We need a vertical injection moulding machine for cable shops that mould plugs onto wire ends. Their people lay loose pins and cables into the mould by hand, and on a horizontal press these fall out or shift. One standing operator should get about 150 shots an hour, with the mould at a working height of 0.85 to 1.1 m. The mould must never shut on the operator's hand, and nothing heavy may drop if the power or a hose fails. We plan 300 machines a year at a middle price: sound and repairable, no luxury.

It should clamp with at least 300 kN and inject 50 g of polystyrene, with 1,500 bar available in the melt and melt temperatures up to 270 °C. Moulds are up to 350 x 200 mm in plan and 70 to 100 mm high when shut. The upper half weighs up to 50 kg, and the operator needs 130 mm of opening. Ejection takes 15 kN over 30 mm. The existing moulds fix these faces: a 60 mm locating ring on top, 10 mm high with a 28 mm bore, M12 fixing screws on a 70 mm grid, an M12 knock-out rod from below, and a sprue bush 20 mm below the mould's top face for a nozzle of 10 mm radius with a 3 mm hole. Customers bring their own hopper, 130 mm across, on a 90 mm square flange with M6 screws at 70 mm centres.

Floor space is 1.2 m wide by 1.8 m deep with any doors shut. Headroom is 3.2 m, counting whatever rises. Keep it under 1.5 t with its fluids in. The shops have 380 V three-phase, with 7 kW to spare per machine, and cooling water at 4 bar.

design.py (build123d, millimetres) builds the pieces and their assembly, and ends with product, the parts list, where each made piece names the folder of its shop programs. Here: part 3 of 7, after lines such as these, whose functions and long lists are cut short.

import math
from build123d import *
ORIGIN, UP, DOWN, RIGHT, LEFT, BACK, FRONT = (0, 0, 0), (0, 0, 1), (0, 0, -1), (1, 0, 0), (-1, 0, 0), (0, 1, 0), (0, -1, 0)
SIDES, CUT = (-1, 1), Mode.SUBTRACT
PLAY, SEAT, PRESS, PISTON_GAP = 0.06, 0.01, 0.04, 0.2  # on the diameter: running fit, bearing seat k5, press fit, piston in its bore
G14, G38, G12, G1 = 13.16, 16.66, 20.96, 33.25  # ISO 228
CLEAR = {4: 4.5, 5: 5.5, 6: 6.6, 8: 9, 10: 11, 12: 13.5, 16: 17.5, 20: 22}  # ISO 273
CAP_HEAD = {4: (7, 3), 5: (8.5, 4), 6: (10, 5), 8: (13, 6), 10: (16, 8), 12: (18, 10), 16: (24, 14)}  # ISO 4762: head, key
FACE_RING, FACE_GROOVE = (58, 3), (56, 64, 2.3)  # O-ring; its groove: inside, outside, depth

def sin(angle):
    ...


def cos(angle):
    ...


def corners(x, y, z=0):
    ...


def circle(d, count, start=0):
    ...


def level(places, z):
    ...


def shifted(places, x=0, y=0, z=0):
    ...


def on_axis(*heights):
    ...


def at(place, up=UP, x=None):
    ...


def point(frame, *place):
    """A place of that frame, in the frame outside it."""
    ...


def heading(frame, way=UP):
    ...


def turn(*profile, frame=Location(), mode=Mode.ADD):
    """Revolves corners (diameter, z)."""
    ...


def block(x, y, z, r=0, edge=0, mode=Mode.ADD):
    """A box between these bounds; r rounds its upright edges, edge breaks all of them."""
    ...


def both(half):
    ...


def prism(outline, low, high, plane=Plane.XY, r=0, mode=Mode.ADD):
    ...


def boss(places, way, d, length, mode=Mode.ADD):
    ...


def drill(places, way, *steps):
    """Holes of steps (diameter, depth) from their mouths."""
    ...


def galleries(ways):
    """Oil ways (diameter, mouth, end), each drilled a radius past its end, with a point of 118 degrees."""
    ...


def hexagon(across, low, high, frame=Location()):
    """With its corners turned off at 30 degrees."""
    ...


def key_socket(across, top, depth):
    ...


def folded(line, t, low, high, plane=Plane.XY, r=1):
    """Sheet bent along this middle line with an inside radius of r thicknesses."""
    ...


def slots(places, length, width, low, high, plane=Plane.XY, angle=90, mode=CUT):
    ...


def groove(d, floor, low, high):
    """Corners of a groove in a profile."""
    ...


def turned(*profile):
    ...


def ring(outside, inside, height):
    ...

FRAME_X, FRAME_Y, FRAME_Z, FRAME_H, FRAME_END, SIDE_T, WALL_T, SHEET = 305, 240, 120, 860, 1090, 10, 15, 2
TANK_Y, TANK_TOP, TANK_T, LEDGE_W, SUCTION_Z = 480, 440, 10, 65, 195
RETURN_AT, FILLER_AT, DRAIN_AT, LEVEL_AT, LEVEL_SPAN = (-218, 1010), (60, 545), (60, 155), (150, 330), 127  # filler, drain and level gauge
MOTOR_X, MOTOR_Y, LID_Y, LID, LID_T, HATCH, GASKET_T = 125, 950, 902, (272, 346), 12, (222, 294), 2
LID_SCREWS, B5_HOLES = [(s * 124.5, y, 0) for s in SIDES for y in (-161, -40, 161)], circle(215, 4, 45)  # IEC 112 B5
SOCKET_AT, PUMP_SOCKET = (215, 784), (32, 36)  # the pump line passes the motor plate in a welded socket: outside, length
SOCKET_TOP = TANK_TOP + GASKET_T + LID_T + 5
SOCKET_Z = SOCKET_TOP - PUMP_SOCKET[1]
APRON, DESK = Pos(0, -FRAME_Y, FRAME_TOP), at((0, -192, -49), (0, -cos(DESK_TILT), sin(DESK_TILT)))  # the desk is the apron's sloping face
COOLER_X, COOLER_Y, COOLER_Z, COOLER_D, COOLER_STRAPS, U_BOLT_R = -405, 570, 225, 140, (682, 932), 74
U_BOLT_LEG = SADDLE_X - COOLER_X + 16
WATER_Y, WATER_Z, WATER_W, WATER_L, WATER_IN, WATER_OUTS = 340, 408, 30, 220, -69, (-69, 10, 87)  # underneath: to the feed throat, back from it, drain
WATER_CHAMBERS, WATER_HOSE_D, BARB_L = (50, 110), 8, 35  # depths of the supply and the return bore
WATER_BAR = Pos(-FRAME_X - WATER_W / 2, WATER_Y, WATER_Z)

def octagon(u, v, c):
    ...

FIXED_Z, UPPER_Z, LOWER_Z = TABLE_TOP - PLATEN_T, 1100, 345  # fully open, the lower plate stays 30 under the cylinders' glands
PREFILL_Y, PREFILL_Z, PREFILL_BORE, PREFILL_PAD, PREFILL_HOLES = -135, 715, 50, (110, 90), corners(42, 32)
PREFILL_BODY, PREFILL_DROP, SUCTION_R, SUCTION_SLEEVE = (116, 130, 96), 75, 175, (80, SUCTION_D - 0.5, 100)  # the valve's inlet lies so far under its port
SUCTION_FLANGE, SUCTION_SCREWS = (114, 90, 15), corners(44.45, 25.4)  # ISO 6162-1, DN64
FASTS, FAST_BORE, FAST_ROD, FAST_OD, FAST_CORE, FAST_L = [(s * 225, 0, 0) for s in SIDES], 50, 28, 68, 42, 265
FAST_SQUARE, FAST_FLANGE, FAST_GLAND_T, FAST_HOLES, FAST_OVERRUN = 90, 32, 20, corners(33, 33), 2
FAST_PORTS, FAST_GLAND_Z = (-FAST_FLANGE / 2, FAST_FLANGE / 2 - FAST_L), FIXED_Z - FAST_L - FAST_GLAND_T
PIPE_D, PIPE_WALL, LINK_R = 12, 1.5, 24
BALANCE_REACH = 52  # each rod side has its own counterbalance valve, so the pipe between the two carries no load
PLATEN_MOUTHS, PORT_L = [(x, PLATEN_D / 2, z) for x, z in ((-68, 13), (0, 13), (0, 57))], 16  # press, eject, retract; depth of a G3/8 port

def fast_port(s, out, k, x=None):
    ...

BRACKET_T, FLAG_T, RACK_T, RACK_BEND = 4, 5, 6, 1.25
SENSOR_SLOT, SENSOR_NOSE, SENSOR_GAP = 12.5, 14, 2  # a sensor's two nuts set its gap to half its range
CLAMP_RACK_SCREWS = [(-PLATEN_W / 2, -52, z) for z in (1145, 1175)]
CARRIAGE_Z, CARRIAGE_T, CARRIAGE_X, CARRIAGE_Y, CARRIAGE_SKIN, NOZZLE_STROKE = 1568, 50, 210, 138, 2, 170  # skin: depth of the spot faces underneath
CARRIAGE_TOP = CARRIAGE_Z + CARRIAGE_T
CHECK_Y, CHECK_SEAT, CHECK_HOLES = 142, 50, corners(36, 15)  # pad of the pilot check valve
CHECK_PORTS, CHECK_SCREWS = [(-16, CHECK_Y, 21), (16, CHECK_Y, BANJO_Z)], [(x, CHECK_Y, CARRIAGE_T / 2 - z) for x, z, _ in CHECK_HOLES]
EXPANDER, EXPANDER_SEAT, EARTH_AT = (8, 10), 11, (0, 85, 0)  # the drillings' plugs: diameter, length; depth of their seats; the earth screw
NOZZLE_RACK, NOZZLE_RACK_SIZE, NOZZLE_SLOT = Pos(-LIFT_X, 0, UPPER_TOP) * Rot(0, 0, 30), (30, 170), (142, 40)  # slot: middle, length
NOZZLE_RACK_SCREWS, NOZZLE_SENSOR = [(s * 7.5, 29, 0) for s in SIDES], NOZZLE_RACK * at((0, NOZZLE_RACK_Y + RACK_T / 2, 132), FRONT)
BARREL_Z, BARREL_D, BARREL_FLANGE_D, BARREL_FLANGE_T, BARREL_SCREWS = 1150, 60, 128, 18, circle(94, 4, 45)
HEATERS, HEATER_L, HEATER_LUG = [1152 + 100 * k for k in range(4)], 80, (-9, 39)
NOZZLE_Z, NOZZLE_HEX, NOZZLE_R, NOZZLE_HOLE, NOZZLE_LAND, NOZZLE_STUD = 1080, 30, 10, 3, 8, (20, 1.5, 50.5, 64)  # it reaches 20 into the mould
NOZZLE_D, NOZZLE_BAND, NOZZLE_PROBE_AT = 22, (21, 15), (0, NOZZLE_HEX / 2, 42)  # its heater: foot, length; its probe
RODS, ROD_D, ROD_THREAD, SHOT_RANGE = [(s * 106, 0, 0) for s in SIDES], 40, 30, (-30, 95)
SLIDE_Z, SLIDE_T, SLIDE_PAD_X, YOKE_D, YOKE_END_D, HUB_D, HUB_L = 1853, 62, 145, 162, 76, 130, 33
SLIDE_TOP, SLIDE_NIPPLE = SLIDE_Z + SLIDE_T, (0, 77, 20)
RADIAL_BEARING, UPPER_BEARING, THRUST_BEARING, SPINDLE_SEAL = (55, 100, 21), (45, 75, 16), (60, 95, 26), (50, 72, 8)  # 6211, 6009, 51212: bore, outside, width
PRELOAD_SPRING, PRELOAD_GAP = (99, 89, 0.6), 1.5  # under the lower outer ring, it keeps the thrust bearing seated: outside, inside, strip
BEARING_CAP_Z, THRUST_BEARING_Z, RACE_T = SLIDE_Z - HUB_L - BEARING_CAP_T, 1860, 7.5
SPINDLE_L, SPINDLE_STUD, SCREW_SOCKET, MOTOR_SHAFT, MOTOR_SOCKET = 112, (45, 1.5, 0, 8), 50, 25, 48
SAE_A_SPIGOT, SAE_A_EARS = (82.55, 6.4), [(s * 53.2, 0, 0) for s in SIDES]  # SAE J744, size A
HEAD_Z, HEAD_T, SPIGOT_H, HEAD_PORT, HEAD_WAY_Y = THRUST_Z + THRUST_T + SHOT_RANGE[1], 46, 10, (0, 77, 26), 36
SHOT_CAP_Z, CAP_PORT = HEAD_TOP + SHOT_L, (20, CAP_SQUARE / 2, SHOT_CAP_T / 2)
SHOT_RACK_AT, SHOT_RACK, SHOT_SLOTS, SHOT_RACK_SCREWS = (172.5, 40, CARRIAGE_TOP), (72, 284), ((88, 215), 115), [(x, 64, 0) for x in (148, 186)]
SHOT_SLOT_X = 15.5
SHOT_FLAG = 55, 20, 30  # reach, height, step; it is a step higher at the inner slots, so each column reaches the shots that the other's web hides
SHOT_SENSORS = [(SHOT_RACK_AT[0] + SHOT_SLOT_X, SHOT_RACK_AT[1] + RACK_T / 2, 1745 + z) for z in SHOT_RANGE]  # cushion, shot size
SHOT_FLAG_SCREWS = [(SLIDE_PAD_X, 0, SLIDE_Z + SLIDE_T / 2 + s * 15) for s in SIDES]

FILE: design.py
LOCKING_WASHER, LOCKED = (10, 6.4, 0.7), {  # the short screws of racks and flag, by their seats
    "Clamp rack": [at(p, LEFT) for p in shifted(CLAMP_RACK_SCREWS, -BRACKET_T)], "Nozzle rack": [NOZZLE_RACK * Pos(p) for p in level(NOZZLE_RACK_SCREWS, RACK_T)],
    "Shot rack": [at(p) for p in level(SHOT_RACK_SCREWS, CARRIAGE_TOP + RACK_T)], "Shot flag": [at(p, RIGHT) for p in shifted(SHOT_FLAG_SCREWS, FLAG_T)]}


def make_shot_rack():
    (width, height), (rows, length), (x0, y0, _) = SHOT_RACK, SHOT_SLOTS, SHOT_RACK_AT
    with BuildPart() as rack:
        folded([(0, height), (0, RACK_T / 2), (36, RACK_T / 2)], RACK_T, *both(width / 2), Plane.YZ, RACK_BEND)
        slots([(x, z) for x in both(SHOT_SLOT_X) for z in rows], length, SENSOR_SLOT, *both(RACK_T), Plane.XZ)
        drill(shifted(SHOT_RACK_SCREWS, -x0, -y0), UP, (CLEAR[6], RACK_T))
    return rack.part


def make_shot_flag():
    reach, height, step = SHOT_FLAG
    y, low = SHOT_SENSORS[0][1] - SENSOR_NOSE - SENSOR_GAP - FLAG_T / 2, SHOT_SENSORS[0][2] - SHOT_RANGE[0] - height / 2 - SLIDE_Z
    with BuildPart() as flag:
        folded([(FLAG_T / 2, -12), (FLAG_T / 2, y), (reach, y)], FLAG_T, low, SLIDE_T - 4)
        for x, top in ((0, low + height + step), (SHOT_RACK_AT[0] - SLIDE_PAD_X, low + height)):
            block((x, reach), (12, 30), (top, SLIDE_T), mode=CUT)
        drill(shifted(SHOT_FLAG_SCREWS, -SLIDE_PAD_X, 0, -SLIDE_Z), RIGHT, (CLEAR[6], FLAG_T))
    return flag.part


# ---- Manifold: it stands on the tank, and a hose from the motor plate feeds it
# Oil: strainer, two-stage vane pump, pump line with the proportional relief valve, proportional flow valve, metered line with all six directional valves.
#   The relief valve senses the metered line and spills what the flow valve doesn't pass, so the pump stands 6 bar over the load at any flow.
#   A drilling of 4 takes that load signal from the metered gallery to the relief valve's sense port; the gauge reads the same line.
#   The pump gives 34 L/min up to 80 bar; above that its large stage unloads and it gives 15 L/min. Valves, ways and hoses take about 25 bar at 34 L/min, which leaves 55 for the work.
#   It asks 35 N m at most, for seconds; the mean over a cycle, by squares, is under 25 N m.
#   The controller sets pressure and flow for each move: 33 L/min shut the clamp, 5 from the slow sensor on, 22 open it, 9.5 eject. The flow valve's knob limits its opening.
#   All return by the tank line, the cooler and the return filter. The ram fills from the tank through the prefill valve; the counterbalance valves and the pilot check hold what could fall.
# Water, 4 bar: the distributor's front chamber, the feed throat, its rear chamber, the drain. The cooler has its own two barbs.

MANIFOLD_AT, FACE, MANIFOLD_H, MANIFOLD_SCREWS = (-147.5, 657.5, TANK_TOP), 67.5, 272, corners(52, 52)
MANIFOLD = Pos(MANIFOLD_AT)
NG6_SCREWS = [(-20.25, 15.5, 0), (20.25, 16.25, 0), (20.25, -16.25, 0), (-20.25, -15.5, 0)]  # ISO 4401-03
NG6_PORTS, NG6_PIN = [(1.25, -10.4, 0), (-7.55, 0, 0), (1.25, 10.4, 0), (9.95, 0, 0)], (12.75, -16.25, 0)  # P, A, T, B
NG10_SCREWS, NG10_PORTS = [(-27, 23, 0), (27, 23, 0), (27, -23, 0), (-27, -23, 0)], [(0, 16.7, 0), (-10.3, 1.6, 0), (-23.8, -9.5, 0), (10.3, 1.6, 0)]  # ISO 4401-05
STATIONS = {name: at((s * FACE, 0, z), (s, 0, 0)) for name, s, z in (("nozzle", -1, 245), ("screw", -1, 190), ("injection", 1, 245), ("ejector", 1, 190), ("press", 1, 135))}
STACKED, SANDWICH_T = ("injection", "press"), 40
CLAMP_STATION, RELIEF_STATION, FLOW_STATION = at((0, FACE, 62), BACK, LEFT), at((-FACE, 0, 48), LEFT), at((-5, FACE, 172), BACK, LEFT)
RELIEF_PORTS, RELIEF_SCREWS = [(s * 16, 0, 0) for s in SIDES], [(-40, 24, 0), (40, 24, 0), (40, -24, 0), (-40, -24, 0)]  # T, P
SENSE_PORT, NG6_WAY = (0, -28, 0), 7.3  # the relief valve's load-sense port, over its main ports (its frame's y points down); the widest way that leaves walls of 3
FLOW_PORTS, FLOW_SCREWS = [(23, -4, 0), (-15, -27, 0)], [(-32, 42, 0), (32, 42, 0), (32, -42, 0), (-32, -42, 0)]  # in, out
RISERS, RISER_D, RISER_LENGTHS = [(x, y, MANIFOLD_H) for x in (-44, 0, 44) for y in (-45, 45)], 16, (900, 875, 850)  # nozzle, screw, injection
RISER_CLAMP, RISER_BLOCK, RISER_STRAP_T = MANIFOLD * Pos(0, 0, 1090), (120, 104, 20), 8  # it ties the six pipes together against the pull of their hoses
RISER_STRAPS, RISER_STRAP_HOLES = [at((0, s * (RISERS[1][1] + RISER_D / 2), RISER_BLOCK[2] / 2), (0, s, 0)) for s in SIDES], circle(RISERS[-1][0], 2)
RISER_SCREWS = {s: shifted(RISER_STRAP_HOLES, 0, s * RISER_BLOCK[1] / 2, RISER_BLOCK[2] / 2) for s in SIDES}
PUMP_WAY, METERED_WAY, TANK_WAY = (-36, 16, 0), (2, 11, MANIFOLD_H), (2, -10, MANIFOLD_H)  # the mouths of the three upright galleries
PUMP_PORT, RETURN_PORT, GAUGE_PORT = (FACE, 16, 28), (-38, -FACE, 48), (FACE, 43, 78.7)
SCREW_CROSSINGS = [at((-13, s * FACE, STATIONS["screw"].position.Z), (0, -s, 0)) for s in SIDES]  # from the screw valve's ports to the middle risers, shut by expander plugs
CLAMP_PORTS, FRONT_PORTS = [(FACE, y, 70) for y in (5, -45)], [(x, -FACE, z) for x, z in ((35, 135), (17, 190), (49, 190))]  # shut, open; press, eject, retract
TEST_PORTS, CROSS_PORT = [*[(-FACE, y, 130) for y in (-36, 0, 36)], (-FACE, -45, 98)], (FACE, -14, 45)
MANIFOLD_PLUGS = [(TEST_PORTS, LEFT), ([PUMP_WAY], DOWN), ([METERED_WAY, TANK_WAY], UP), *[([(x, s * FACE, 245) for x in (-44, 44)], (0, s, 0)) for s in SIDES]]


def manifold_holes():
    """Threads and pin holes: diameter, depth, places, way in."""
    patterns = [*[(d, depth, places, frame) for frame in STATIONS.values() for d, depth, places in ((5, 11, NG6_SCREWS), (4, 5, [NG6_PIN]))],
                (6, 13, NG10_SCREWS, CLAMP_STATION), (10, 20, RELIEF_SCREWS, RELIEF_STATION), (8, 16, FLOW_SCREWS, FLOW_STATION)]
    return [*[(d, depth, [point(frame, *p) for p in places], heading(frame, DOWN)) for d, depth, places, frame in patterns],
            *[(G14, 15, places, tuple(-Vector(out))) for places, out in MANIFOLD_PLUGS], (G14, 15, [GAUGE_PORT, CROSS_PORT], LEFT), (G38, PORT_L, CLAMP_PORTS, LEFT), (G38, PORT_L, FRONT_PORTS, BACK),
            (G12, 18, RISERS, DOWN), (G12, 19, [PUMP_PORT], LEFT), (G1, 21, [RETURN_PORT], BACK), (10, 20, MANIFOLD_SCREWS, UP)]


def oil_ways():
    """The drillings of each line: diameter, mouth, end."""
    p, a, t, b = [{name: point(frame, *port) for name, frame in STATIONS.items()} for port in NG6_PORTS]
    clamp_p, clamp_a, clamp_t, clamp_b = [point(CLAMP_STATION, *port) for port in NG10_PORTS]
    (relief_t, relief_p), (flow_in, flow_out) = [[point(frame, *port) for port in ports] for frame, ports in ((RELIEF_STATION, RELIEF_PORTS), (FLOW_STATION, FLOW_PORTS))]
    test_press, test_tank, test_metered, test_open = shifted(TEST_PORTS, 4)

    def inward(d, mouth, x):
        return d, mouth, (x, *mouth[1:])

    def into(gallery, d, mouth, rise=0):
        """From a port to the axis of an upright gallery."""
        return d, mouth, (*gallery[:2], mouth[2] + rise)

    def crossing(port, mouth, d=NG6_WAY):
        """From a valve's port straight in, to meet a drilling from the front or rear."""
        return [inward(NG6_WAY, port, mouth[0]), (d, mouth, (mouth[0], *port[1:]))]

    lines = {
        "pump": [into(PUMP_WAY, 11.5, PUMP_WAY, flow_in[2]), into(PUMP_WAY, 12, PUMP_PORT), into(PUMP_WAY, 10, relief_p), into(PUMP_WAY, 10, flow_in)],
        "metered": [into(METERED_WAY, 11.8, METERED_WAY, clamp_p[2] - MANIFOLD_H), into(METERED_WAY, 10, flow_out), into(METERED_WAY, 9, clamp_p),
                    *[into(METERED_WAY, NG6_WAY, port) for port in p.values()],
                    into(METERED_WAY, 4, point(RELIEF_STATION, *SENSE_PORT), 2),  # the load signal; it passes over the clamp's opening line
                    inward(5, *shifted([GAUGE_PORT], -7), 1), (5, test_metered, (5.5, test_metered[1], flow_out[2]))],
        "tank": [into(TANK_WAY, 11.8, TANK_WAY, CROSS_PORT[2] - MANIFOLD_H), into(TANK_WAY, 11, relief_t), inward(11.5, CROSS_PORT, TANK_WAY[0]), into(TANK_WAY, 5, test_tank),
                 (20, *shifted([RETURN_PORT], y=28), (RETURN_PORT[0], -18, RETURN_PORT[2])), (10, clamp_t, (clamp_t[0], *CROSS_PORT[1:])), *[into(TANK_WAY, NG6_WAY, port) for port in t.values()]],
        "press": [*crossing(a["press"], FRONT_PORTS[0]), (5, test_press, (FRONT_PORTS[0][0], test_press[1], FRONT_PORTS[0][2]))],
        "eject": crossing(b["ejector"], FRONT_PORTS[1]), "retract": crossing(a["ejector"], FRONT_PORTS[2])}
    for name, port, mouth, x in (("shut", clamp_a, CLAMP_PORTS[0], 19), ("open", clamp_b, CLAMP_PORTS[1], -19)):
        lines[name] = [inward(9, mouth, x), (8, port, (x, *mouth[1:]))]
    lines["open"].append((5, test_open, *shifted(CLAMP_PORTS[1:], -35, z=2)))
    for k, (x, y, top) in enumerate(RISERS):
        name = list(STATIONS)[k // 2]
        port = (a, b)[k % 2][name]
        mouth, d = ((x, math.copysign(FACE, y), port[2]), NG6_WAY) if x else (tuple(SCREW_CROSSINGS[k % 2].position), EXPANDER[0] - 1)
        lines[f"{name} {'AB'[k % 2]}"] = [(9, (x, y, top), (mouth[0], y, port[2])), *crossing(port, mouth, d)]
    return lines


def make_manifold():
    with BuildPart() as manifold:
        block(both(FACE), both(FACE), (0, MANIFOLD_H), edge=1)
        for d, depth, places, way in manifold_holes():
            drill(places, way, (d, depth))
        for seat in SCREW_CROSSINGS:
            drill([seat.position], heading(seat), (EXPANDER[0], EXPANDER_SEAT))
        galleries([way for line in oil_ways().values() for way in line])
    return manifold.part


def make_riser(k):
    return ring(RISER_D, RISER_D - 4, RISER_LENGTHS[k])


def make_riser_block():
    length, width, t = RISER_BLOCK
    with BuildPart() as spacer:
        block(both(length / 2), both(width / 2), (0, t), 3)
        block(both(40), both(22), (0, t), 10, mode=CUT)
        slots([(x, y + math.copysign(RISER_D / 2, y)) for x, y, _ in RISERS], 2 * RISER_D, RISER_D, 0, t)
        for s in SIDES:
            drill(RISER_SCREWS[s], (0, -s, 0), (6, 16))
    return spacer.part


def make_riser_strap():
    length, _, width = RISER_BLOCK
    with BuildPart() as strap:
        block(both(length / 2), both(width / 2), (0, RISER_STRAP_T), 3)
        drill(RISER_STRAP_HOLES, UP, (CLEAR[6], RISER_STRAP_T))
    return strap.part


# ---- Bought units of the oil and water circuits

STUD_L, FITTING_HEX, PIPE_STOP = {G14: 8, G38: 11, G12: 13, G1: 16}, {G14: 17, G38: 22, G12: 27, G1: 41}, 10
PLUG_L, PLUG_RING_T, PLUG_RINGS = 12, 1.5, {G14: (18, 13.5), G38: (21, 17), G12: (26, 21)}  # DIN 7603 A, one under each plug: outside, inside
PLUGS = {  # thread, seats
    "Manifold plug": (G14, [MANIFOLD * at(p, out) for places, out in MANIFOLD_PLUGS for p in places]),
    "Distributor plug": (G14, [WATER_BAR * at((0, s * WATER_L / 2, 0), (0, s, 0)) for s in SIDES]),
    "Port plug": (G38, [fast_port(-1, BACK, 0), *[fast_port(s, FRONT, 1) for s in SIDES]]),
    "Drain plug": (G12, [at((DRAIN_AT[0], FRAME_END, DRAIN_AT[1]), BACK)])}
PREFILL, PREFILL_GRIP = at((0, PREFILL_Y, PREFILL_Z), FRONT), 85
PREFILL_INLET, PREFILL_PILOT = at((0, -PREFILL_DROP, PREFILL_BODY[2] / 2), FRONT), at((-PREFILL_BODY[0] / 2, 15, 60), LEFT, DOWN)
COUNTERBALANCES = {s: at((x, FAST_SQUARE / 2, FIXED_Z + FAST_PORTS[1]), BACK) for s, (x, _, _) in zip(SIDES, FASTS)}
BALANCE_LINKS, BALANCE_TOPS = {s: at((-s * BALANCE_REACH, 0, 35)) for s in SIDES}, {s: at((-s * 60, -40, 17.5), FRONT, (0, 0, s)) for s in SIDES}  # both on the valve's inlet side
PILOT_CHECK, CHECK_T, CHECK_GRIP = at((0, CHECK_Y, CARRIAGE_Z + CARRIAGE_T / 2), BACK), 35, 30
CHECK_MOUTHS = [(x, CARRIAGE_T / 2 - z, CHECK_T) for x, _, z in CHECK_PORTS]
SCREW_MOTOR, SCREW_MOTOR_EAR, SCREW_MOTOR_PORTS = at((0, 0, SLIDE_TOP), DOWN), 14, [at((s * 18, -44, -60), FRONT) for s in (1, -1)]
BELL_T, BELL_L, MOTOR_FLANGE_T, HUB, HUB_GAP, PUMP_EAR = 14, 123, 13, (65, 35), 20, 11  # jaw coupling 28
BELL_TOP = TANK_TOP + GASKET_T + LID_T + BELL_T
PUMP_MOTOR, PUMP = at((MOTOR_X, MOTOR_Y, BELL_TOP), DOWN, BACK), Pos(MOTOR_X, MOTOR_Y, BELL_TOP - BELL_L)
MOTOR_HUB, PUMP_HUB, MOTOR_ENTRY = PUMP_MOTOR * Pos(0, 0, 25), PUMP * Pos(0, 0, 8), at((-135, 25, -102))
PUMP_INLET, PUMP_OUTLET = at((0, -48, -105), FRONT), at((43, 0, -135), RIGHT, (0, -cos(10), sin(10)))
KEYS = {25: (8, 3), 28: (8, 3), 15.88: (4, 1.7)}  # by shaft: width, height over the shaft
COOLER = at((COOLER_X, COOLER_Y, COOLER_Z), BACK, (-sin(20), 0, cos(20)))
COOLER_PORTS, COOLER_BARBS = [at((90, 0, z), RIGHT) for z in (32, 405)], [Pos(s * 24, 0, 486) for s in SIDES]
COOLER_PLATE = 160, 115, 40  # its type plate: start, length, angle
NG6_GRIP, NG6_TOP, NG6_ENTRY, NG6_SPARE, NG10_GRIP, NG10_ENTRY = 37, 80, at((-50, 0, 66), LEFT), at((42, 0, 66), RIGHT), 31, at((-53, 0, 88), LEFT)
RELIEF_GRIP, RELIEF_ENTRY, FLOW_GRIP, FLOW_KNOB = 45, at((-12, -42, 112), FRONT), 58, at((0, 75, 43), BACK)
FLOW_COIL, FLOW_ENTRY = at((-43, 10, 54), LEFT), at((-104, -24, 54), LEFT)
VALVES = {name: MANIFOLD * frame * Pos(0, 0, SANDWICH_T * (name in STACKED)) for name, frame in STATIONS.items()}
SENSOR_NUT, SENSOR_L, ROD_WASHER, PROBE_L, THUMB_L = (12, 17, 4), 36, (56, 31, 4), 24, 45
HEATER_LEAD, LEAD_SLEEVE, NOZZLE_SLEEVE = at((23, 31, 18), (0, 1, 3)), (8, 4.5, 30), (7, 4.5, 9)  # a steatite sleeve takes each lead away from the hot band
HEATER_FRAMES = [*[Pos(0, 0, z) for z in HEATERS[:-1]], at((0, 0, HEATERS[-1] + HEATER_L), DOWN, LEFT)]
NOZZLE = Pos(0, 0, NOZZLE_Z) * Rot(0, 0, -60)
NOZZLE_HEATER, NOZZLE_COIL = Pos(0, 0, NOZZLE_Z + NOZZLE_BAND[0]), (27, 3)  # the coil stays over the platen's face and passes a mould ring of 28: outside, pitch
NOZZLE_KNEE = 20, 0, 13  # its cold end leaves 12 over the platen's face
NOZZLE_LEAD = at(NOZZLE_KNEE, (1, 0, 1), BACK) * Pos(0, 0, 5)
NOZZLE_PROBE, NOZZLE_PROBE_L = NOZZLE * at(NOZZLE_PROBE_AT, BACK), 10


def port(frame, thread, bore=None, depth=None):
    drill([frame.position], heading(frame, DOWN), (thread, STUD_L[thread] + 2), *[(bore, depth)] * bool(bore))


def stud(thread, height):
    """The screwed end of a fitting, under its hexagon."""
    turn((0, -STUD_L[thread]), (thread - 2, -STUD_L[thread]), (thread, 1 - STUD_L[thread]), (thread, 0), (0, 0))
    hexagon(FITTING_HEX[thread], 0, height)


def make_coupling(pipe, thread):  # ISO 8434-1
    with BuildPart() as coupling:
        stud(thread, 7)
        boss([ORIGIN], UP, pipe + 6, 12)
        hexagon(FITTING_HEX[thread], 11, 25)
        drill(on_axis(25), DOWN, (pipe, 25 - PIPE_STOP), (pipe - 3, 40))
    return coupling.part

def make_banjo(thread, eye, stop):
    top, mouth = 2 * eye - 1, stop + 12
    with BuildPart() as banjo:
        boss([ORIGIN], DOWN, thread, STUD_L[thread])
        block(both(eye - 1), both(eye - 1), (0, top), 4)
        hexagon(max(19, FITTING_HEX[thread]), top, top + 6)
        hexagon(19, eye - 1, mouth, at((0, 0, eye), RIGHT))
        drill([(mouth, 0, eye)], LEFT, (PIPE_D, mouth - stop), (round(thread / 2 - 0.4), mouth))
        drill(on_axis(eye + 4), DOWN, (round(thread / 2 + 0.4), mouth))
    return banjo.part


def make_plug(thread):  # DIN 908
    with BuildPart() as plug:
        turn((0, -PLUG_L), (thread - 2, -PLUG_L), (thread, 1 - PLUG_L), (thread, 0), (round(thread + 5), 0), (round(thread + 5), 3), (0, 3))
        key_socket(round(thread / 2 - 0.4), 3, 7)
    return plug.part


def make_expander_plug():
    bore, length = EXPANDER
    d = bore + 2 * PRESS  # as its ball has spread it
    return turned((0, 4), (5, 4), (5, 0), (d, 0), *groove(d, bore - 0.4, 3, 4), *groove(d, bore - 0.4, 6, 7), (d, length), (0, length))


def make_barb(thread, hose):
    with BuildPart() as barb:
        boss([ORIGIN], DOWN, thread, 8)
        hexagon(FITTING_HEX[thread], 0, 8)
        turn((0, 8), (hose - 1, 8), *[p for z in (14, 21, 28) for p in ((hose - 1, z), (hose + 1, z))], (hose - 1, BARB_L), (0, BARB_L))
        drill(on_axis(-8), UP, (max(3.5, hose - 4), BARB_L + 8))
    return barb.part


def make_prefill_valve():
    (width, height, depth), recess = PREFILL_BODY, FACE_GROOVE[2]
    with BuildPart() as valve:
        block(both(width / 2), (-PREFILL_DROP, height - PREFILL_DROP), (0, depth), 4)
        drill(level(PREFILL_HOLES, depth), DOWN, (18, depth - PREFILL_GRIP), (CLEAR[10], depth))
        drill([ORIGIN], UP, (PREFILL_BORE + 11, recess), (PREFILL_BORE, depth / 2))
        drill([PREFILL_INLET.position], BACK, (63, PREFILL_DROP + 28))
        drill([point(PREFILL_INLET, *p) for p in SUCTION_SCREWS], BACK, (12, 22))
        turn(*groove(70, 78, -recess, 0), frame=PREFILL_INLET, mode=CUT)
        port(PREFILL_PILOT, G38)
    return valve.part


def make_hose_clamp():
    d = SUCTION_SLEEVE[0]
    with BuildPart() as clamp:
        turn(*groove(d, d + 1.6, -6, 6))
        block(both(11), (-d / 2 - 11, 2 - d / 2), both(7), 2)
        hexagon(7, 0, 7, at((11, -d / 2 - 6, 0), RIGHT))
        drill(on_axis(-7), UP, (d, 14))
    return clamp.part


def make_counterbalance_valve(s):
    with BuildPart() as valve:
        block((-76 * s, 18 * s), (-40, 18), (0, 35), edge=1)
        boss([ORIGIN], DOWN, G38, STUD_L[G38])
        hexagon(22, 35, 42)
        hexagon(19, 0, 22, at((-22 * s, -40, 17.5), FRONT))
        drill(on_axis(-STUD_L[G38]), UP, (9, 28))
        drill(on_axis(12), (-s, 0, 0), (8, 64))
        port(BALANCE_LINKS[s], G38, 9, 24)
        port(BALANCE_TOPS[s], G38, 7, 41)
    return valve.part


def make_pilot_check():
    with BuildPart() as valve:
        block(both(44), both(24), (0, CHECK_T), edge=1)
        drill(level(CHECK_HOLES, CHECK_T), DOWN, (11, CHECK_T - CHECK_GRIP), (CLEAR[6], CHECK_T))
        drill(CHECK_MOUTHS, DOWN, (G38, STUD_L[G38] + 2), (7, CHECK_T))
        drill(level(CHECK_MOUTHS, 0), UP, (16, 1.5))
    return valve.part


def valve_face(screws, d, grip, ports, cord, bore):
    """Screw holes, and a recess for the O-ring (inside, cord) round each port."""
    drill(screws, UP, (CLEAR[d], grip))
    drill(level(screws, grip), UP, (CAP_HEAD[d][0] + 1, 200))
    drill(ports, UP, (cord[0] + 2 * cord[1], 0.75 * cord[1]), (bore, 22))


def solenoid(frame, d, length):
    turn((0, 0), (d, 0), (d, length - 3), (d - 6, length), (0.65 * d, length), (0.6 * d, length + 12), (8, length + 12), (8, length + 9), (0, length + 9), frame=frame)


def entry(frame):
    """The cable gland of a terminal box."""
    hexagon(15, -9, 0, frame)


def make_solenoid_valve():
    with BuildPart() as valve:
        block(both(33), both(23), (0, 48), 3)
        block(both(42), both(22), (48, NG6_TOP), 4)
        for s in SIDES:
            solenoid(at((s * 33, 0, 24), (s, 0, 0)), 44, 52)
        entry(NG6_ENTRY)
        valve_face(NG6_SCREWS, 5, NG6_GRIP, NG6_PORTS, (9, 1.8), NG6_WAY)
    return valve.part


def make_solenoid_valve_lid():
    with BuildPart() as lid:
        block(both(38), both(10), (NG6_TOP, NG6_TOP + 1))
        block(both(14), both(20), (NG6_TOP, NG6_TOP + 1))
        for s in SIDES:
            block((s * 30, s * 40), both(12), (NG6_TOP, NG6_TOP + 3), 2)  # a window for each coil's lamp
    return lid.part


def make_solenoid_valve_plug():
    """It closes the terminal box's spare entry."""
    with BuildPart() as plug:
        turn((0, 0), (24, 0), (24, 2), (22, 3), (0, 3))
        block(both(5), both(1), (1.5, 3), mode=CUT)
    return plug.part


def make_sandwich_valve(adjustable):
    with BuildPart() as valve:
        block(both(42), both(23), (0, SANDWICH_T), 3)
        for s in SIDES:
            hexagon(22, 0, 8, at((s * 42, 0, SANDWICH_T / 2), (s, 0, 0)))
            if adjustable:
                hexagon(13, 8, 26, at((s * 42, 0, SANDWICH_T / 2), (s, 0, 0)))
        drill(NG6_SCREWS, UP, (CLEAR[5], SANDWICH_T))
        drill(NG6_PORTS, UP, (12.6, 1.35), (NG6_WAY, SANDWICH_T))
    return valve.part


def make_clamp_valve():
    with BuildPart() as valve:
        block(both(50), both(35), (0, 70), 5)
        block(both(45), both(29), (70, 104), 5)
        for s in SIDES:
            prism(octagon(both(31), (4, 66), 8), *sorted((s * 50, s * 108)), Plane.YZ)
            solenoid(at((s * 108, 0, 35), (s, 0, 0)), 52, 8)
        block(both(20), both(24), (104, 105), 2)
        boss(corners(38, 12, 104), UP, 7, 2)  # the lid's screws
        entry(NG10_ENTRY)
        valve_face(NG10_SCREWS, 6, NG10_GRIP, NG10_PORTS, (12, 2), 10)
    return valve.part


def make_relief_valve():
    with BuildPart() as valve:
        block(both(52), both(35), (0, 60), 8)
        prism([(-52, 60), (52, 60), (52, 105), (30, 130), (-30, 130)], -30, 30, Plane.XZ)
        block((-28, 45), both(22), (130, 186), edge=3)
        block((-18, 34), both(13), (185, 186), 2, mode=CUT)  # for its type plate
        block((45, 55), both(23), (139, 185), edge=2)
        solenoid(at((45, 0, 162), RIGHT), 42, 85)
        for across, place in ((19, (36, -30, 80)), (10, (26, -30, 114)), (8, (50, -23, 174))):  # two plugs and the bleed screw
            hexagon(across, 0, 5, at(place, FRONT))
        hexagon(15, -13, 0, RELIEF_ENTRY)
        valve_face(RELIEF_SCREWS, 10, RELIEF_GRIP, RELIEF_PORTS, (14, 2), 11)
        drill([SENSE_PORT], UP, (9.6, 1.35), (4, 22))
    return valve.part


def make_flow_valve():
    with BuildPart() as valve:
        block(both(43), both(52), (0, 76), 8)
        turn((0, -24), (56, -24), (56, -8), (46, 0), (12, 0), (12, -15), (0, -15), frame=FLOW_KNOB)
        hexagon(24, 0, 10, at((0, -20, 76)))
        for y in (-12, 8):
            block((43, 45), (y - 3, y + 3), (26, 68))
        block((43, 52), (-44, -24), (34, 68), edge=1)
        hexagon(12, 0, 4, at((52, -34, 44), RIGHT))
        boss([(x, 52, z) for x in both(30) for z in (18, 68)], BACK, 8.5, 5)
        solenoid(FLOW_COIL * Pos(0, 0, -2), 42, 60)
        block((-95, -65), (-38, 0), (40, 68), edge=2)
        entry(FLOW_ENTRY)
        valve_face(FLOW_SCREWS, 8, FLOW_GRIP, FLOW_PORTS, (14, 2), 10)
        run = Vector(FLOW_PORTS[1]) - FLOW_PORTS[0]
        drill(level(FLOW_PORTS[:1], 16), run, (8, run.length))
    return valve.part


def make_flow_knob():
    with BuildPart() as knob:
        turn((0, -15), (12 - PLAY, -15), (12 - PLAY, 0), (42, 0), (42, 36), (38, 38), (0, 38))
        drill(level(circle(44, 12), 18), UP, (5, 20))
    return knob.part


def make_pressure_gauge():
    with BuildPart() as gauge:
        boss([ORIGIN], DOWN, G14, 11)
        hexagon(14, 0, 14)
        turn((0, 14), (48, 14), (48, 36), (50, 36), (50, 42), (44, 42), (44, 38), (0, 38))
        drill(on_axis(-11), UP, (3, 20))
    return gauge.part


def make_filter_indicator():
    with BuildPart() as indicator:
        stud(G14, 8)
        turn((0, 8), (16, 8), (16, 26), (8, 26), (8, 30), (0, 30))
        drill(on_axis(-STUD_L[G14]), UP, (3, 14))
    return indicator.part


def make_gauge_dial():
    with BuildPart() as dial:
        boss(on_axis(38), UP, 44, 1)
        with Locations((0, 0, 39)), PolarLocations(18, 11, -45, 270, endpoint=True):
            Box(4, 0.6, 0.6, mode=CUT)
        prism([(3, 1), (1, 3), (-11, -11)], 39, 39.5)
    return dial.part


def sae_flange(t):
    with BuildSketch(Plane.XY.offset(-t), mode=Mode.PRIVATE) as outline:
        Polygon((-76, 0), (0, -58), (76, 0), (0, 58), align=None)
        fillet(outline.vertices().filter_by(lambda v: abs(v.X) > 1), 14)
        fillet(outline.vertices().filter_by(lambda v: abs(v.X) < 1), 44)
    extrude(outline.sketch, t)
    boss([ORIGIN], UP, *SAE_A_SPIGOT)
    drill(SAE_A_EARS, DOWN, (CLEAR[10], t))


def make_screw_motor():
    with BuildPart() as motor:
        sae_flange(SCREW_MOTOR_EAR)
        turn((0, 0), (80, 0), (80, -100), (88, -100), *groove(88, 85, -118, -120), (88, -142), (84, -146), (0, -146))
        block(both(34), (-44, 0), (-85, -35), 3)
        boss(level(circle(62, 7), -146), DOWN, 13, 6)
        for mouth in SCREW_MOTOR_PORTS:
            port(mouth, G12)
        drill(on_axis(-20), UP, (MOTOR_SHAFT, 30))
    return motor.part


def make_keyed_shaft(d, length, key):
    (width, proud), size = KEYS[d], d - PLAY / 2
    with BuildPart() as shaft:
        turn((0, -20), (size, -20), (size, length - 1), (size - 2, length), (0, length))
        slots([(0, length - 3 - key / 2)], key, width, 0, d / 2 + proud, Plane.YZ, mode=Mode.ADD)
    return shaft.part


def make_pump_motor():
    with BuildPart() as motor:
        turn((28, 4), (180, 4), (180, 0), (250, 0), (250, -MOTOR_FLANGE_T), (160, -MOTOR_FLANGE_T), (160, -40), (188, -60), (188, -300), (0, -300), (0, -20), (28, -20))
        with BuildSketch(Plane.XY.offset(-70)):
            with PolarLocations(101, 32):
                Rectangle(18, 4)
        extrude(amount=-200)
        block((-160, -85), both(55), (-220, -120), edge=5)
        hexagon(24, -19, 0, MOTOR_ENTRY)
        drill(B5_HOLES, DOWN, (14.5, MOTOR_FLANGE_T))
    return motor.part


def make_pump_motor_cowl():
    with BuildPart() as cowl:
        turn((214, -270), (222, -270), (222, -345), (190, -370), (0, -370), (0, -369), (189, -369), (220, -344.5), (220, -272), (214, -272))
        with BuildSketch(Plane.XY.offset(-370)):
            with PolarLocations(58, 20):
                SlotOverall(56, 7)
        extrude(amount=1, mode=CUT)
    return cowl.part


def make_bell_housing():
    with BuildPart() as bell:
        turn((180, 0), (250, 0), (250, -BELL_T), (186, -BELL_T), (136, -BELL_L), (SAE_A_SPIGOT[0] + 0.05, -BELL_L), (SAE_A_SPIGOT[0] + 0.05, 20 - BELL_L), (132, 20 - BELL_L), (174, -5), (180, -5))
        drill(B5_HOLES, DOWN, (CLEAR[12], BELL_T))
        drill(level(SAE_A_EARS, -BELL_L), UP, (10, 20))
    return bell.part


def jaws(low, high, start, mode=Mode.ADD):
    with BuildSketch(Plane.XY.offset(low), mode=Mode.PRIVATE) as teeth:
        with PolarLocations(26, 4, start):
            Rectangle(16, 9)
        Circle(HUB[0] / 2, mode=Mode.INTERSECT)
    extrude(teeth.sketch, high - low, mode=mode)


def make_hub(d, start):
    (outside, length), (width, proud) = HUB, KEYS[d]
    with BuildPart() as hub:
        add(ring(outside, d, length))
        block((0, d / 2 + proud + 0.3), both(width / 2), (0, length), mode=CUT)
        jaws(length, length + HUB_GAP - 2, start)
        drill(on_axis(14), RIGHT, (6, outside))
    return hub.part


def make_coupling_spider():
    with BuildPart() as spider:
        add(ring(HUB[0] - 1, 30, HUB_GAP))
        for start in (0, 45):
            jaws(0, HUB_GAP, start, CUT)
    return spider.part


def make_pump():
    with BuildPart() as pump:
        sae_flange(PUMP_EAR)
        boss([ORIGIN], DOWN, 80, 50)
        block(both(43), both(48), (-160, -48), 16)
        hexagon(22, 0, 24, at((-43, 0, -135), LEFT))  # the unloading valve
        port(PUMP_INLET, G1, 24, 60)
        port(PUMP_OUTLET, G12, 12, 49)
        drill(on_axis(PUMP_OUTLET.position.Z), UP, (10, 30))
        drill(on_axis(-20), UP, (15.88, 30))
    return pump.part


def make_strainer():
    with BuildPart() as strainer:
        stud(G1, 14)
        turn((0, 14), (64, 14), *groove(64, 60, 22, 122), (64, 130), (0, 130))
        drill(on_axis(-STUD_L[G1]), UP, (25, 140))
        for way in (RIGHT, BACK):
            drill([Vector(0, 0, z) - Vector(way) * 35 for z in (42, 72, 102)], way, (16, 70))
    return strainer.part


def make_return_filter():
    with BuildPart() as element:
        stud(G1, 14)
        for z in (14, 122):
            boss(on_axis(z), UP, 72, 8)
        prism([p[:2] for pleat in zip(circle(70, 24), circle(52, 24, 7.5)) for p in pleat], 22, 122)
        drill(on_axis(-STUD_L[G1]), UP, (25, 138), (16, 146))  # the bypass valve's seat lies in the end cap
    return element.part


def make_filler():
    with BuildPart() as filler:
        turn((25, -TANK_T), (G1, -TANK_T), (G1, 0), (44, 0), (44, 16), (70, 16), (70, 42), (58, 50), (0, 50), (0, 40), (25, 40))
        drill([(-35, 0, 24)], RIGHT, (6, 70))
    return filler.part


def make_level_gauge():
    with BuildPart() as gauge:
        slots([(0, 0)], LEVEL_SPAN + 36, 36, 0, 18, mode=Mode.ADD)
        slots([(0, 0)], LEVEL_SPAN - 30, 16, 15, 18)
        for s in SIDES:
            boss([(0, s * LEVEL_SPAN / 2, 0)], DOWN, 10, TANK_T)
            hexagon(17, 18, 24, Pos(0, s * LEVEL_SPAN / 2))
    return gauge.part


def make_oil_cooler():
    flange, end = 182, COOLER_BARBS[0].position.Z
    with BuildPart() as cooler:
        turn((0, -55), (90, -52), (130, -38), (136, -26), (flange, -26), *groove(flange, flange - 6, -15, -13), (flange, -2), (COOLER_D, -2), (COOLER_D, 436), (flange, 436),
             *groove(flange, flange - 6, 447, 449), (flange, 460), (134, 460), (126, end - 6), (114, end), (0, end))
        for z, way in ((-26, DOWN), (460, UP)):
            for place in level(circle(160, 6, 30), z):
                hexagon(13, 0, 6, at(place, way))
        for mouth in COOLER_PORTS:
            boss([mouth.position], LEFT, 48, 30)
            port(mouth, G1, 25, 55)
        drill([(42, 0, 18)], UP, (28, 401))  # the shell's oil way and, below, the tubes' water way
        drill([barb.position for barb in COOLER_BARBS], DOWN, (G12, 14), (14, 45))
        drill([(-24, 0, end - 36)], RIGHT, (12, 48))
    return cooler.part


def make_cooler_plate():
    start, length, angle = COOLER_PLATE
    with BuildPart() as sign:
        with BuildSketch(Plane.XZ.rotated((0, 0, -angle / 2))):
            with Locations((COOLER_D / 2, start)):
                Rectangle(0.5, length, align=Align.MIN)
        revolve(axis=Axis.Z, revolution_arc=angle)
    return sign.part


def make_u_bolt():
    with BuildPart() as bolt:
        with BuildLine(Plane.XZ) as run:
            Line((U_BOLT_LEG, U_BOLT_R), (0, U_BOLT_R))
            ThreePointArc((0, U_BOLT_R), (-U_BOLT_R, 0), (0, -U_BOLT_R))
            Line((0, -U_BOLT_R), (U_BOLT_LEG, -U_BOLT_R))
        with BuildSketch(Plane((U_BOLT_LEG, 0, U_BOLT_R), z_dir=LEFT)):
            Circle(4)
        sweep(path=run.wire())
    return bolt.part


def make_thrust_balls():
    bore, outside, height = THRUST_BEARING
    d = height - 2 * RACE_T
    with BuildPart() as cage:
        turn(*groove(bore + 2, outside - 2, d / 2 - 1, d / 2 + 1))
        with Locations(*level(circle((bore + outside) / 2, 18), d / 2)):
            Sphere(d / 2)
    return cage.part


def make_preload_spring():
    """Three waves, drawn 0.2 higher than their gap."""
    outside, inside, t = PRELOAD_SPRING
    wave = (PRELOAD_GAP + 0.2 - t) / 2
    rims = [Edge.make_spline([(d / 2 * cos(a), d / 2 * sin(a), wave * (1 + cos(3 * a))) for a in range(0, 360, 10)], periodic=True) for d in (inside, outside)]
    with BuildPart() as spring:
        extrude(Face.make_surface_from_curves(*rims), t, dir=UP)
    return spring.part


def make_spindle_seal():
    bore, outside, width = SPINDLE_SEAL
    return turned((bore + 2, 0), (outside + 0.2, 0), (outside + 0.2, width), (outside - 4, width), (outside - 4, 2), (bore + 6, 2), (bore + 5, width - 1), (bore - 0.8, width - 2))


def make_band_heater():
    (x, y), length = HEATER_LUG, HEATER_L
    with BuildPart() as heater:
        boss([ORIGIN], UP, BARREL_D + 7, length)
        block(both(x), (0, y + 5), (2, length - 2))
        boss([HEATER_LEAD.position], heading(HEATER_LEAD, DOWN), 8, 14)
        drill([ORIGIN], UP, (BARREL_D, length))
        block(both(2), (0, BARREL_D), (0, length), mode=CUT)
        drill([(x, y, length / 2)], RIGHT, (CLEAR[5], -x), (5, -2 * x))
    return heater.part


def make_nozzle_heater():
    (outside, pitch), length = NOZZLE_COIL, NOZZLE_BAND[1]
    with BuildPart() as heater:
        turn((0, 0), *[p for z in range(0, length, pitch) for p in ((outside - 1, z), (outside, z + 0.5), (outside, z + pitch - 0.5))], (outside - 1, length), (0, length))
        with BuildLine() as tail:
            FilletPolyline((0, 0, NOZZLE_KNEE[2]), NOZZLE_KNEE, NOZZLE_LEAD.position, radius=6)
        with BuildSketch(Plane((0, 0, NOZZLE_KNEE[2]), z_dir=RIGHT)):
            Circle(pitch / 2)
        sweep(path=tail.wire())
        boss([NOZZLE_LEAD.position], heading(NOZZLE_LEAD, DOWN), 6, 2)
        drill([ORIGIN], UP, (NOZZLE_D - PRESS, length))
    return heater.part


def make_nozzle_probe():
    with BuildPart() as probe:
        turn((0, -6), (4, -6), (4, -4.5), (6, -4.5), (6, 0), (5, 0), (5, NOZZLE_PROBE_L), (0, NOZZLE_PROBE_L))
        hexagon(8, 0, 5)
    return probe.part


def make_probe():
    with BuildPart() as probe:
        turn((0, -10), (5, -10), (5, -7), (10, -7), (10, 0), (6, 0), (6, PROBE_L), (0, PROBE_L))
        hexagon(12, 0, 8)
    return probe.part


def make_sensor():
    with BuildPart() as sensor:
        turn((0, -SENSOR_L), (7, -SENSOR_L), (12, 6 - SENSOR_L), (12, SENSOR_NOSE), (0, SENSOR_NOSE))
        hexagon(SENSOR_NUT[1], -SENSOR_NUT[2], 0)
    return sensor.part


def make_thumb_screw():
    with BuildPart() as screw:
        turn((0, -THUMB_L - 2), (5.5, -THUMB_L - 2), (5.5, -THUMB_L), (7, -THUMB_L), (8, 0.5 - THUMB_L), (8, 0), (16, 0), (16, 7), (30, 7), (30, 17), (0, 17))
        drill(level(circle(33, 8), 7), UP, (7, 10))
    return screw.part


# ---- Hoses. A fitting is (size, bend, frame of its port); it bends toward the frame's x

HOSE_D, STEM_BORE, HOSE_THREAD = {10: 17, 12: 20, 25: 36}, {10: 7, 12: 8, 25: 20}, {10: G38, 12: G12, 25: G1}
RISER_ENDS = "Small riser end", "Riser end"
RISER_TOPS = [MANIFOLD * Pos(x, y, z + PIPE_STOP + RISER_LENGTHS[k // 2]) * Rot(0, 0, -45 * (k == 4)) for k, (x, y, z) in enumerate(RISERS)]
FITTINGS = {
    "Small hose end": (10, 0, [at(p, BACK) for p in shifted(PLATEN_MOUTHS, z=FIXED_Z)]),
    "Small hose bend": (10, 45, [PREFILL * PREFILL_PILOT, *[PILOT_CHECK * at(p, UP, (sin(18), -cos(18), 0)) for p in CHECK_MOUTHS[::-1]], MANIFOLD * at(CLAMP_PORTS[0], RIGHT, FRONT)]),
    "Small hose elbow": (10, 90, [at((FASTS[1][0], FAST_SQUARE / 2, FIXED_Z + FAST_PORTS[0]), BACK, (-sin(50), 0, -cos(50))), MANIFOLD * at(CLAMP_PORTS[1], RIGHT, FRONT),
                                  *[MANIFOLD * at(p, FRONT, (-sin(a), 0, cos(a))) for p, a in zip(FRONT_PORTS, (50, 0, 0))], *[COUNTERBALANCES[s] * BALANCE_TOPS[s] for s in SIDES]]),
    "Small riser end": (10, 45, RISER_TOPS[:2]),
    "Hose end": (12, 0, [MANIFOLD * at(PUMP_PORT, RIGHT), Pos(0, 0, HEAD_Z) * at(HEAD_PORT, BACK), *[SCREW_MOTOR * mouth for mouth in SCREW_MOTOR_PORTS], at((*SOCKET_AT, SOCKET_Z), DOWN)]),
    "Hose elbow": (12, 90, [PUMP * PUMP_OUTLET, Pos(0, 0, SHOT_CAP_Z) * at(CAP_PORT, BACK, (sin(15), 0, -cos(15))), at((*SOCKET_AT, SOCKET_TOP), UP, (-1, -1, 0))]),
    "Riser end": (12, 45, RISER_TOPS[2:]),
    "Return hose end": (25, 0, [COOLER * mouth for mouth in COOLER_PORTS]),
    "Tank hose end": (25, 0, [Pos(*RETURN_AT, TANK_TOP)]),
    "Return hose bend": (25, 60, [MANIFOLD * at(RETURN_PORT, FRONT, (-sin(18), 0, cos(18)))])}
HOSES = {  # of pump, tank and prefill valve: the fitting at each end with how far it leads the curve, and the curve's poles between
    "Cooler hose": ("Return hose bend-1", 165, [(-180, 400, 980), (-800, 815, 905), (-335, 625, 415)], 240, "Return hose end-1"),  # it bends to a radius of 156
    "Return hose": ("Return hose end-2", 185, [(-465, 1040, 655), (-465, 1005, 645), (-425, 1000, 770)], 185, "Tank hose end-1"),  # to 132
    "Pump hose": ("Hose elbow-1", 70, [], 70, "Hose end-5"),  # to 131; it is made up on the bench and lifts out with the pump
    "Feed hose": ("Hose elbow-3", 80, [], 85, "Hose end-1"),  # to 196; both its nuts lie over the tank
    "Pilot hose": ("Small hose elbow-6", 55, [], 85, "Small hose bend-1")}


def fitting_sizes(size, bend):
    """Height and radius of the bend, the ferrule's frame and its length."""
    start, r = round(1.2 * FITTING_HEX[HOSE_THREAD[size]]), size + 5
    return start, r, Pos(r - r * cos(bend), 0, start + r * sin(bend)) * Rot(0, bend, 0) * Pos(0, 0, 3), round(1.6 * HOSE_D[size])


def hose_mouth(fitting):
    """Where the hose leaves that copy."""
    name, k = fitting.rsplit("-", 1)
    size, bend, frames = FITTINGS[name]
    _, _, ferrule, length = fitting_sizes(size, bend)
    return frames[int(k) - 1] * ferrule * Pos(0, 0, length)


def make_fitting(name):
    size, bend, _ = FITTINGS[name]
    (start, r, ferrule, length), thread, d, bore = fitting_sizes(size, bend), HOSE_THREAD[size], HOSE_D[size], STEM_BORE[size]
    across = FITTING_HEX[G12 if name in RISER_ENDS else thread]
    with BuildPart() as fitting:
        if name in RISER_ENDS:
            hexagon(across, -15, 0.3 * start)
            drill([ORIGIN], DOWN, (RISER_D, 15))
        else:
            stud(thread, 0.3 * start)
        turn((0, 0), (size + 4, 0), (size + 4, start), (0, start))
        hexagon(across, 0.4 * start, 0.9 * start)
        turn((0, -20), (bore, -20), (bore, start), (0, start), mode=CUT)
        if bend:
            with BuildSketch(Plane.XY.offset(start)):
                Circle(size / 2 + 2)
                Circle(bore / 2, mode=CUT)
            revolve(axis=Axis((r, 0, start), BACK), revolution_arc=bend)
        turn((bore, -3), (size + 4, -3), (size + 4, 0), (d + 2, 0), (d + 4, 2), *groove(d + 4, d + 3, 0.3 * length, 0.8 * length), (d + 4, length), (d, length), (d, length / 2), (size, length / 2),
             (size, length), (bore, length), frame=ferrule)
    return fitting.part


def make_hose(name):
    first, lead, poles, trail, last = HOSES[name]
    size, start, end = FITTINGS[first[:-2]][0], hose_mouth(first), hose_mouth(last)
    inside = -fitting_sizes(size, 0)[3] / 2
    with BuildPart() as hose:
        with BuildLine() as run:
            Line(point(start, 0, 0, inside), point(start, 0, 0, 3))
            Bezier(point(start, 0, 0, 3), point(start, 0, 0, lead), *poles, point(end, 0, 0, trail), point(end, 0, 0, 3))
            Line(point(end, 0, 0, 3), point(end, 0, 0, inside))
        with BuildSketch(Plane(start).offset(inside)):
            Circle(HOSE_D[size] / 2)
            Circle(size / 2, mode=CUT)
        sweep(path=run.wire())
    return hose.part


# ---- Cabinet on the right plate, and the pendant on its roof

CABINET_T, CABINET_D, CABINET_Z, CABINET_H, CABINET_LIP, DOOR_D, DOOR_SWING = 1.5, 173, 340, 638, 20, 12, 199
SEAL_W, SEAL_T, SEAL_IN = 12, 6, CABINET_LIP - CABINET_T / 2  # the door's foam, and how far its middle lies from the edge
RIM_X = CABINET_D + DOOR_D - CABINET_T - 2 / 3 * SEAL_T
CABINET, CABINET_TOP, INNER_Y = Pos(FRAME_X, 0, CABINET_Z), CABINET_Z + CABINET_H, FRAME_Y - CABINET_T
DOOR_X = FRAME_X + CABINET_D + DOOR_D
DOOR, LOCK, LOCK_D = at((DOOR_X, 0, CABINET_Z + CABINET_H / 2), RIGHT), at((DOOR_X, -178, 745), RIGHT), 19
HINGES, HINGE_T, HINGE_OUT, HINGE_HOLES = [Pos(DOOR_X - DOOR_D + 1, FRAME_Y + 6, z) for z in (450, 870)], 3, 6, [(-20, -3, z) for z in (-23, -8)]
HINGE_SCREWS = [point(hinge, *p) for hinge in HINGES for p in HINGE_HOLES]
CABINET_SCREWS, SPACER_L = [(FRAME_X, s * 209, z) for s in SIDES for z in (382, 940)], 10
RAIL_X = FRAME_X + CABINET_T + SPACER_L + SHEET
GLAND_L, GLAND_NUTS, GLAND_ROOMS = 22, {20: (24, 5), 25: (30, 5)}, {20: 34, 25: 40}  # by thread: the nut's flats and height; the hole that passes the gland
TIERS = 30, 68, 90  # the terminals' heights over the back plate
WALL_GLANDS = {"Heater": (FRAME_X, -180, 750), "Desk": (FRAME_X, -180, 797)}
FLOOR_GLANDS = {name: (RAIL_X + TIERS[0], y, CABINET_Z) for name, y in (("Sensor", -38), ("Valve", 56), ("Motor", 118), ("Supply", 160))}
EARTH_STUDS = [at((400, INNER_Y, 900), FRONT), at((430, INNER_Y, 760), FRONT), at((DOOR_X - CABINET_T, 190, 560), LEFT), at((FRAME_X, 196, 412), RIGHT)]
THERMOSTATS, THERMOSTAT_CUT, THERMOSTAT_L = [at((x, -FRAME_Y, 880), FRONT) for x in (346, 395, 444)], (45, 92), 60  # IEC 61554, 48 x 96
AMMETER, AMMETER_D, AMMETER_L, AMMETER_STUDS = at((395, -FRAME_Y, 767), FRONT), 50, 30, [(s * 26, -16, 0) for s in SIDES]
PENDANT_AT, PENDANT_FOOT_T, PENDANT_POST, PENDANT_POST_L, PENDANT_SCREWS = (418, 110, CABINET_TOP), 6, 50, 192, corners(38, 42)
PENDANT_W, PENDANT_H, PENDANT_D, LID_D, KEYPAD_T, KEYPAD_WINDOW = 172, 350, 80, 18, 3, (both(60), (-95, 150))
PENDANT = Pos(PENDANT_AT) * at((0, -PENDANT_D / 2, 2 * PENDANT_FOOT_T + PENDANT_POST_L + PENDANT_H / 2), FRONT)
KEYPAD_SCREWS, PENDANT_STOP, KEYPAD_L, KEY_RISE = corners(68, 162), (40, -132, KEYPAD_T + 0.5), 25, 2
LID_SCREW_FRAMES = [at((s * PENDANT_W / 2, y, 11 - PENDANT_D), (s, 0, 0)) for s in SIDES for y in both(140)]
START_BUTTONS, BUTTON_HOLE, BUTTON_L, BUTTON_NUT, BUTTON_TRAVEL = both(200), 22.3, 42, (22, 27, 6), 4  # IEC 60947-5-1
STARTS, STOPS = [APRON * DESK * Pos(x, 0) for x in START_BUTTONS], [APRON * DESK, PENDANT * Pos(PENDANT_STOP)]
LEGEND, LEGENDS = (34, 12), [*[button * Pos(0, -41) for button in (*STARTS, STOPS[0])], *[thermostat * Pos(0, 60) for thermostat in THERMOSTATS]]
RATING_PLATE, RATING_PLATE_AT = (70, 110), at((DOOR_X, LOCK.position.Y, 425), RIGHT)
GLANDS = {**{name: at(p, LEFT) for name, p in WALL_GLANDS.items()}, **{name: at(p, DOWN) for name, p in FLOOR_GLANDS.items()}, "Pendant": Pos(PENDANT_AT)}
LOOMS = {"Heater": 14.5, "Desk": 7, "Sensor": 14, "Valve": 10, "Motor": 9.6, "Supply": 12.6, "Pendant": 8.5}  # across
GLAND_D = {name: 25 if across > 13 else 20 for name, across in LOOMS.items()}
GLAND_NUT_NAMES, PENDANT_WAY = {20: "Gland nut", 25: "Large gland nut"}, GLAND_ROOMS[GLAND_D["Pendant"]]


def in_cabinet(places):
    return shifted([tuple(getattr(p, "position", p)) for p in places], -FRAME_X, 0, -CABINET_Z)
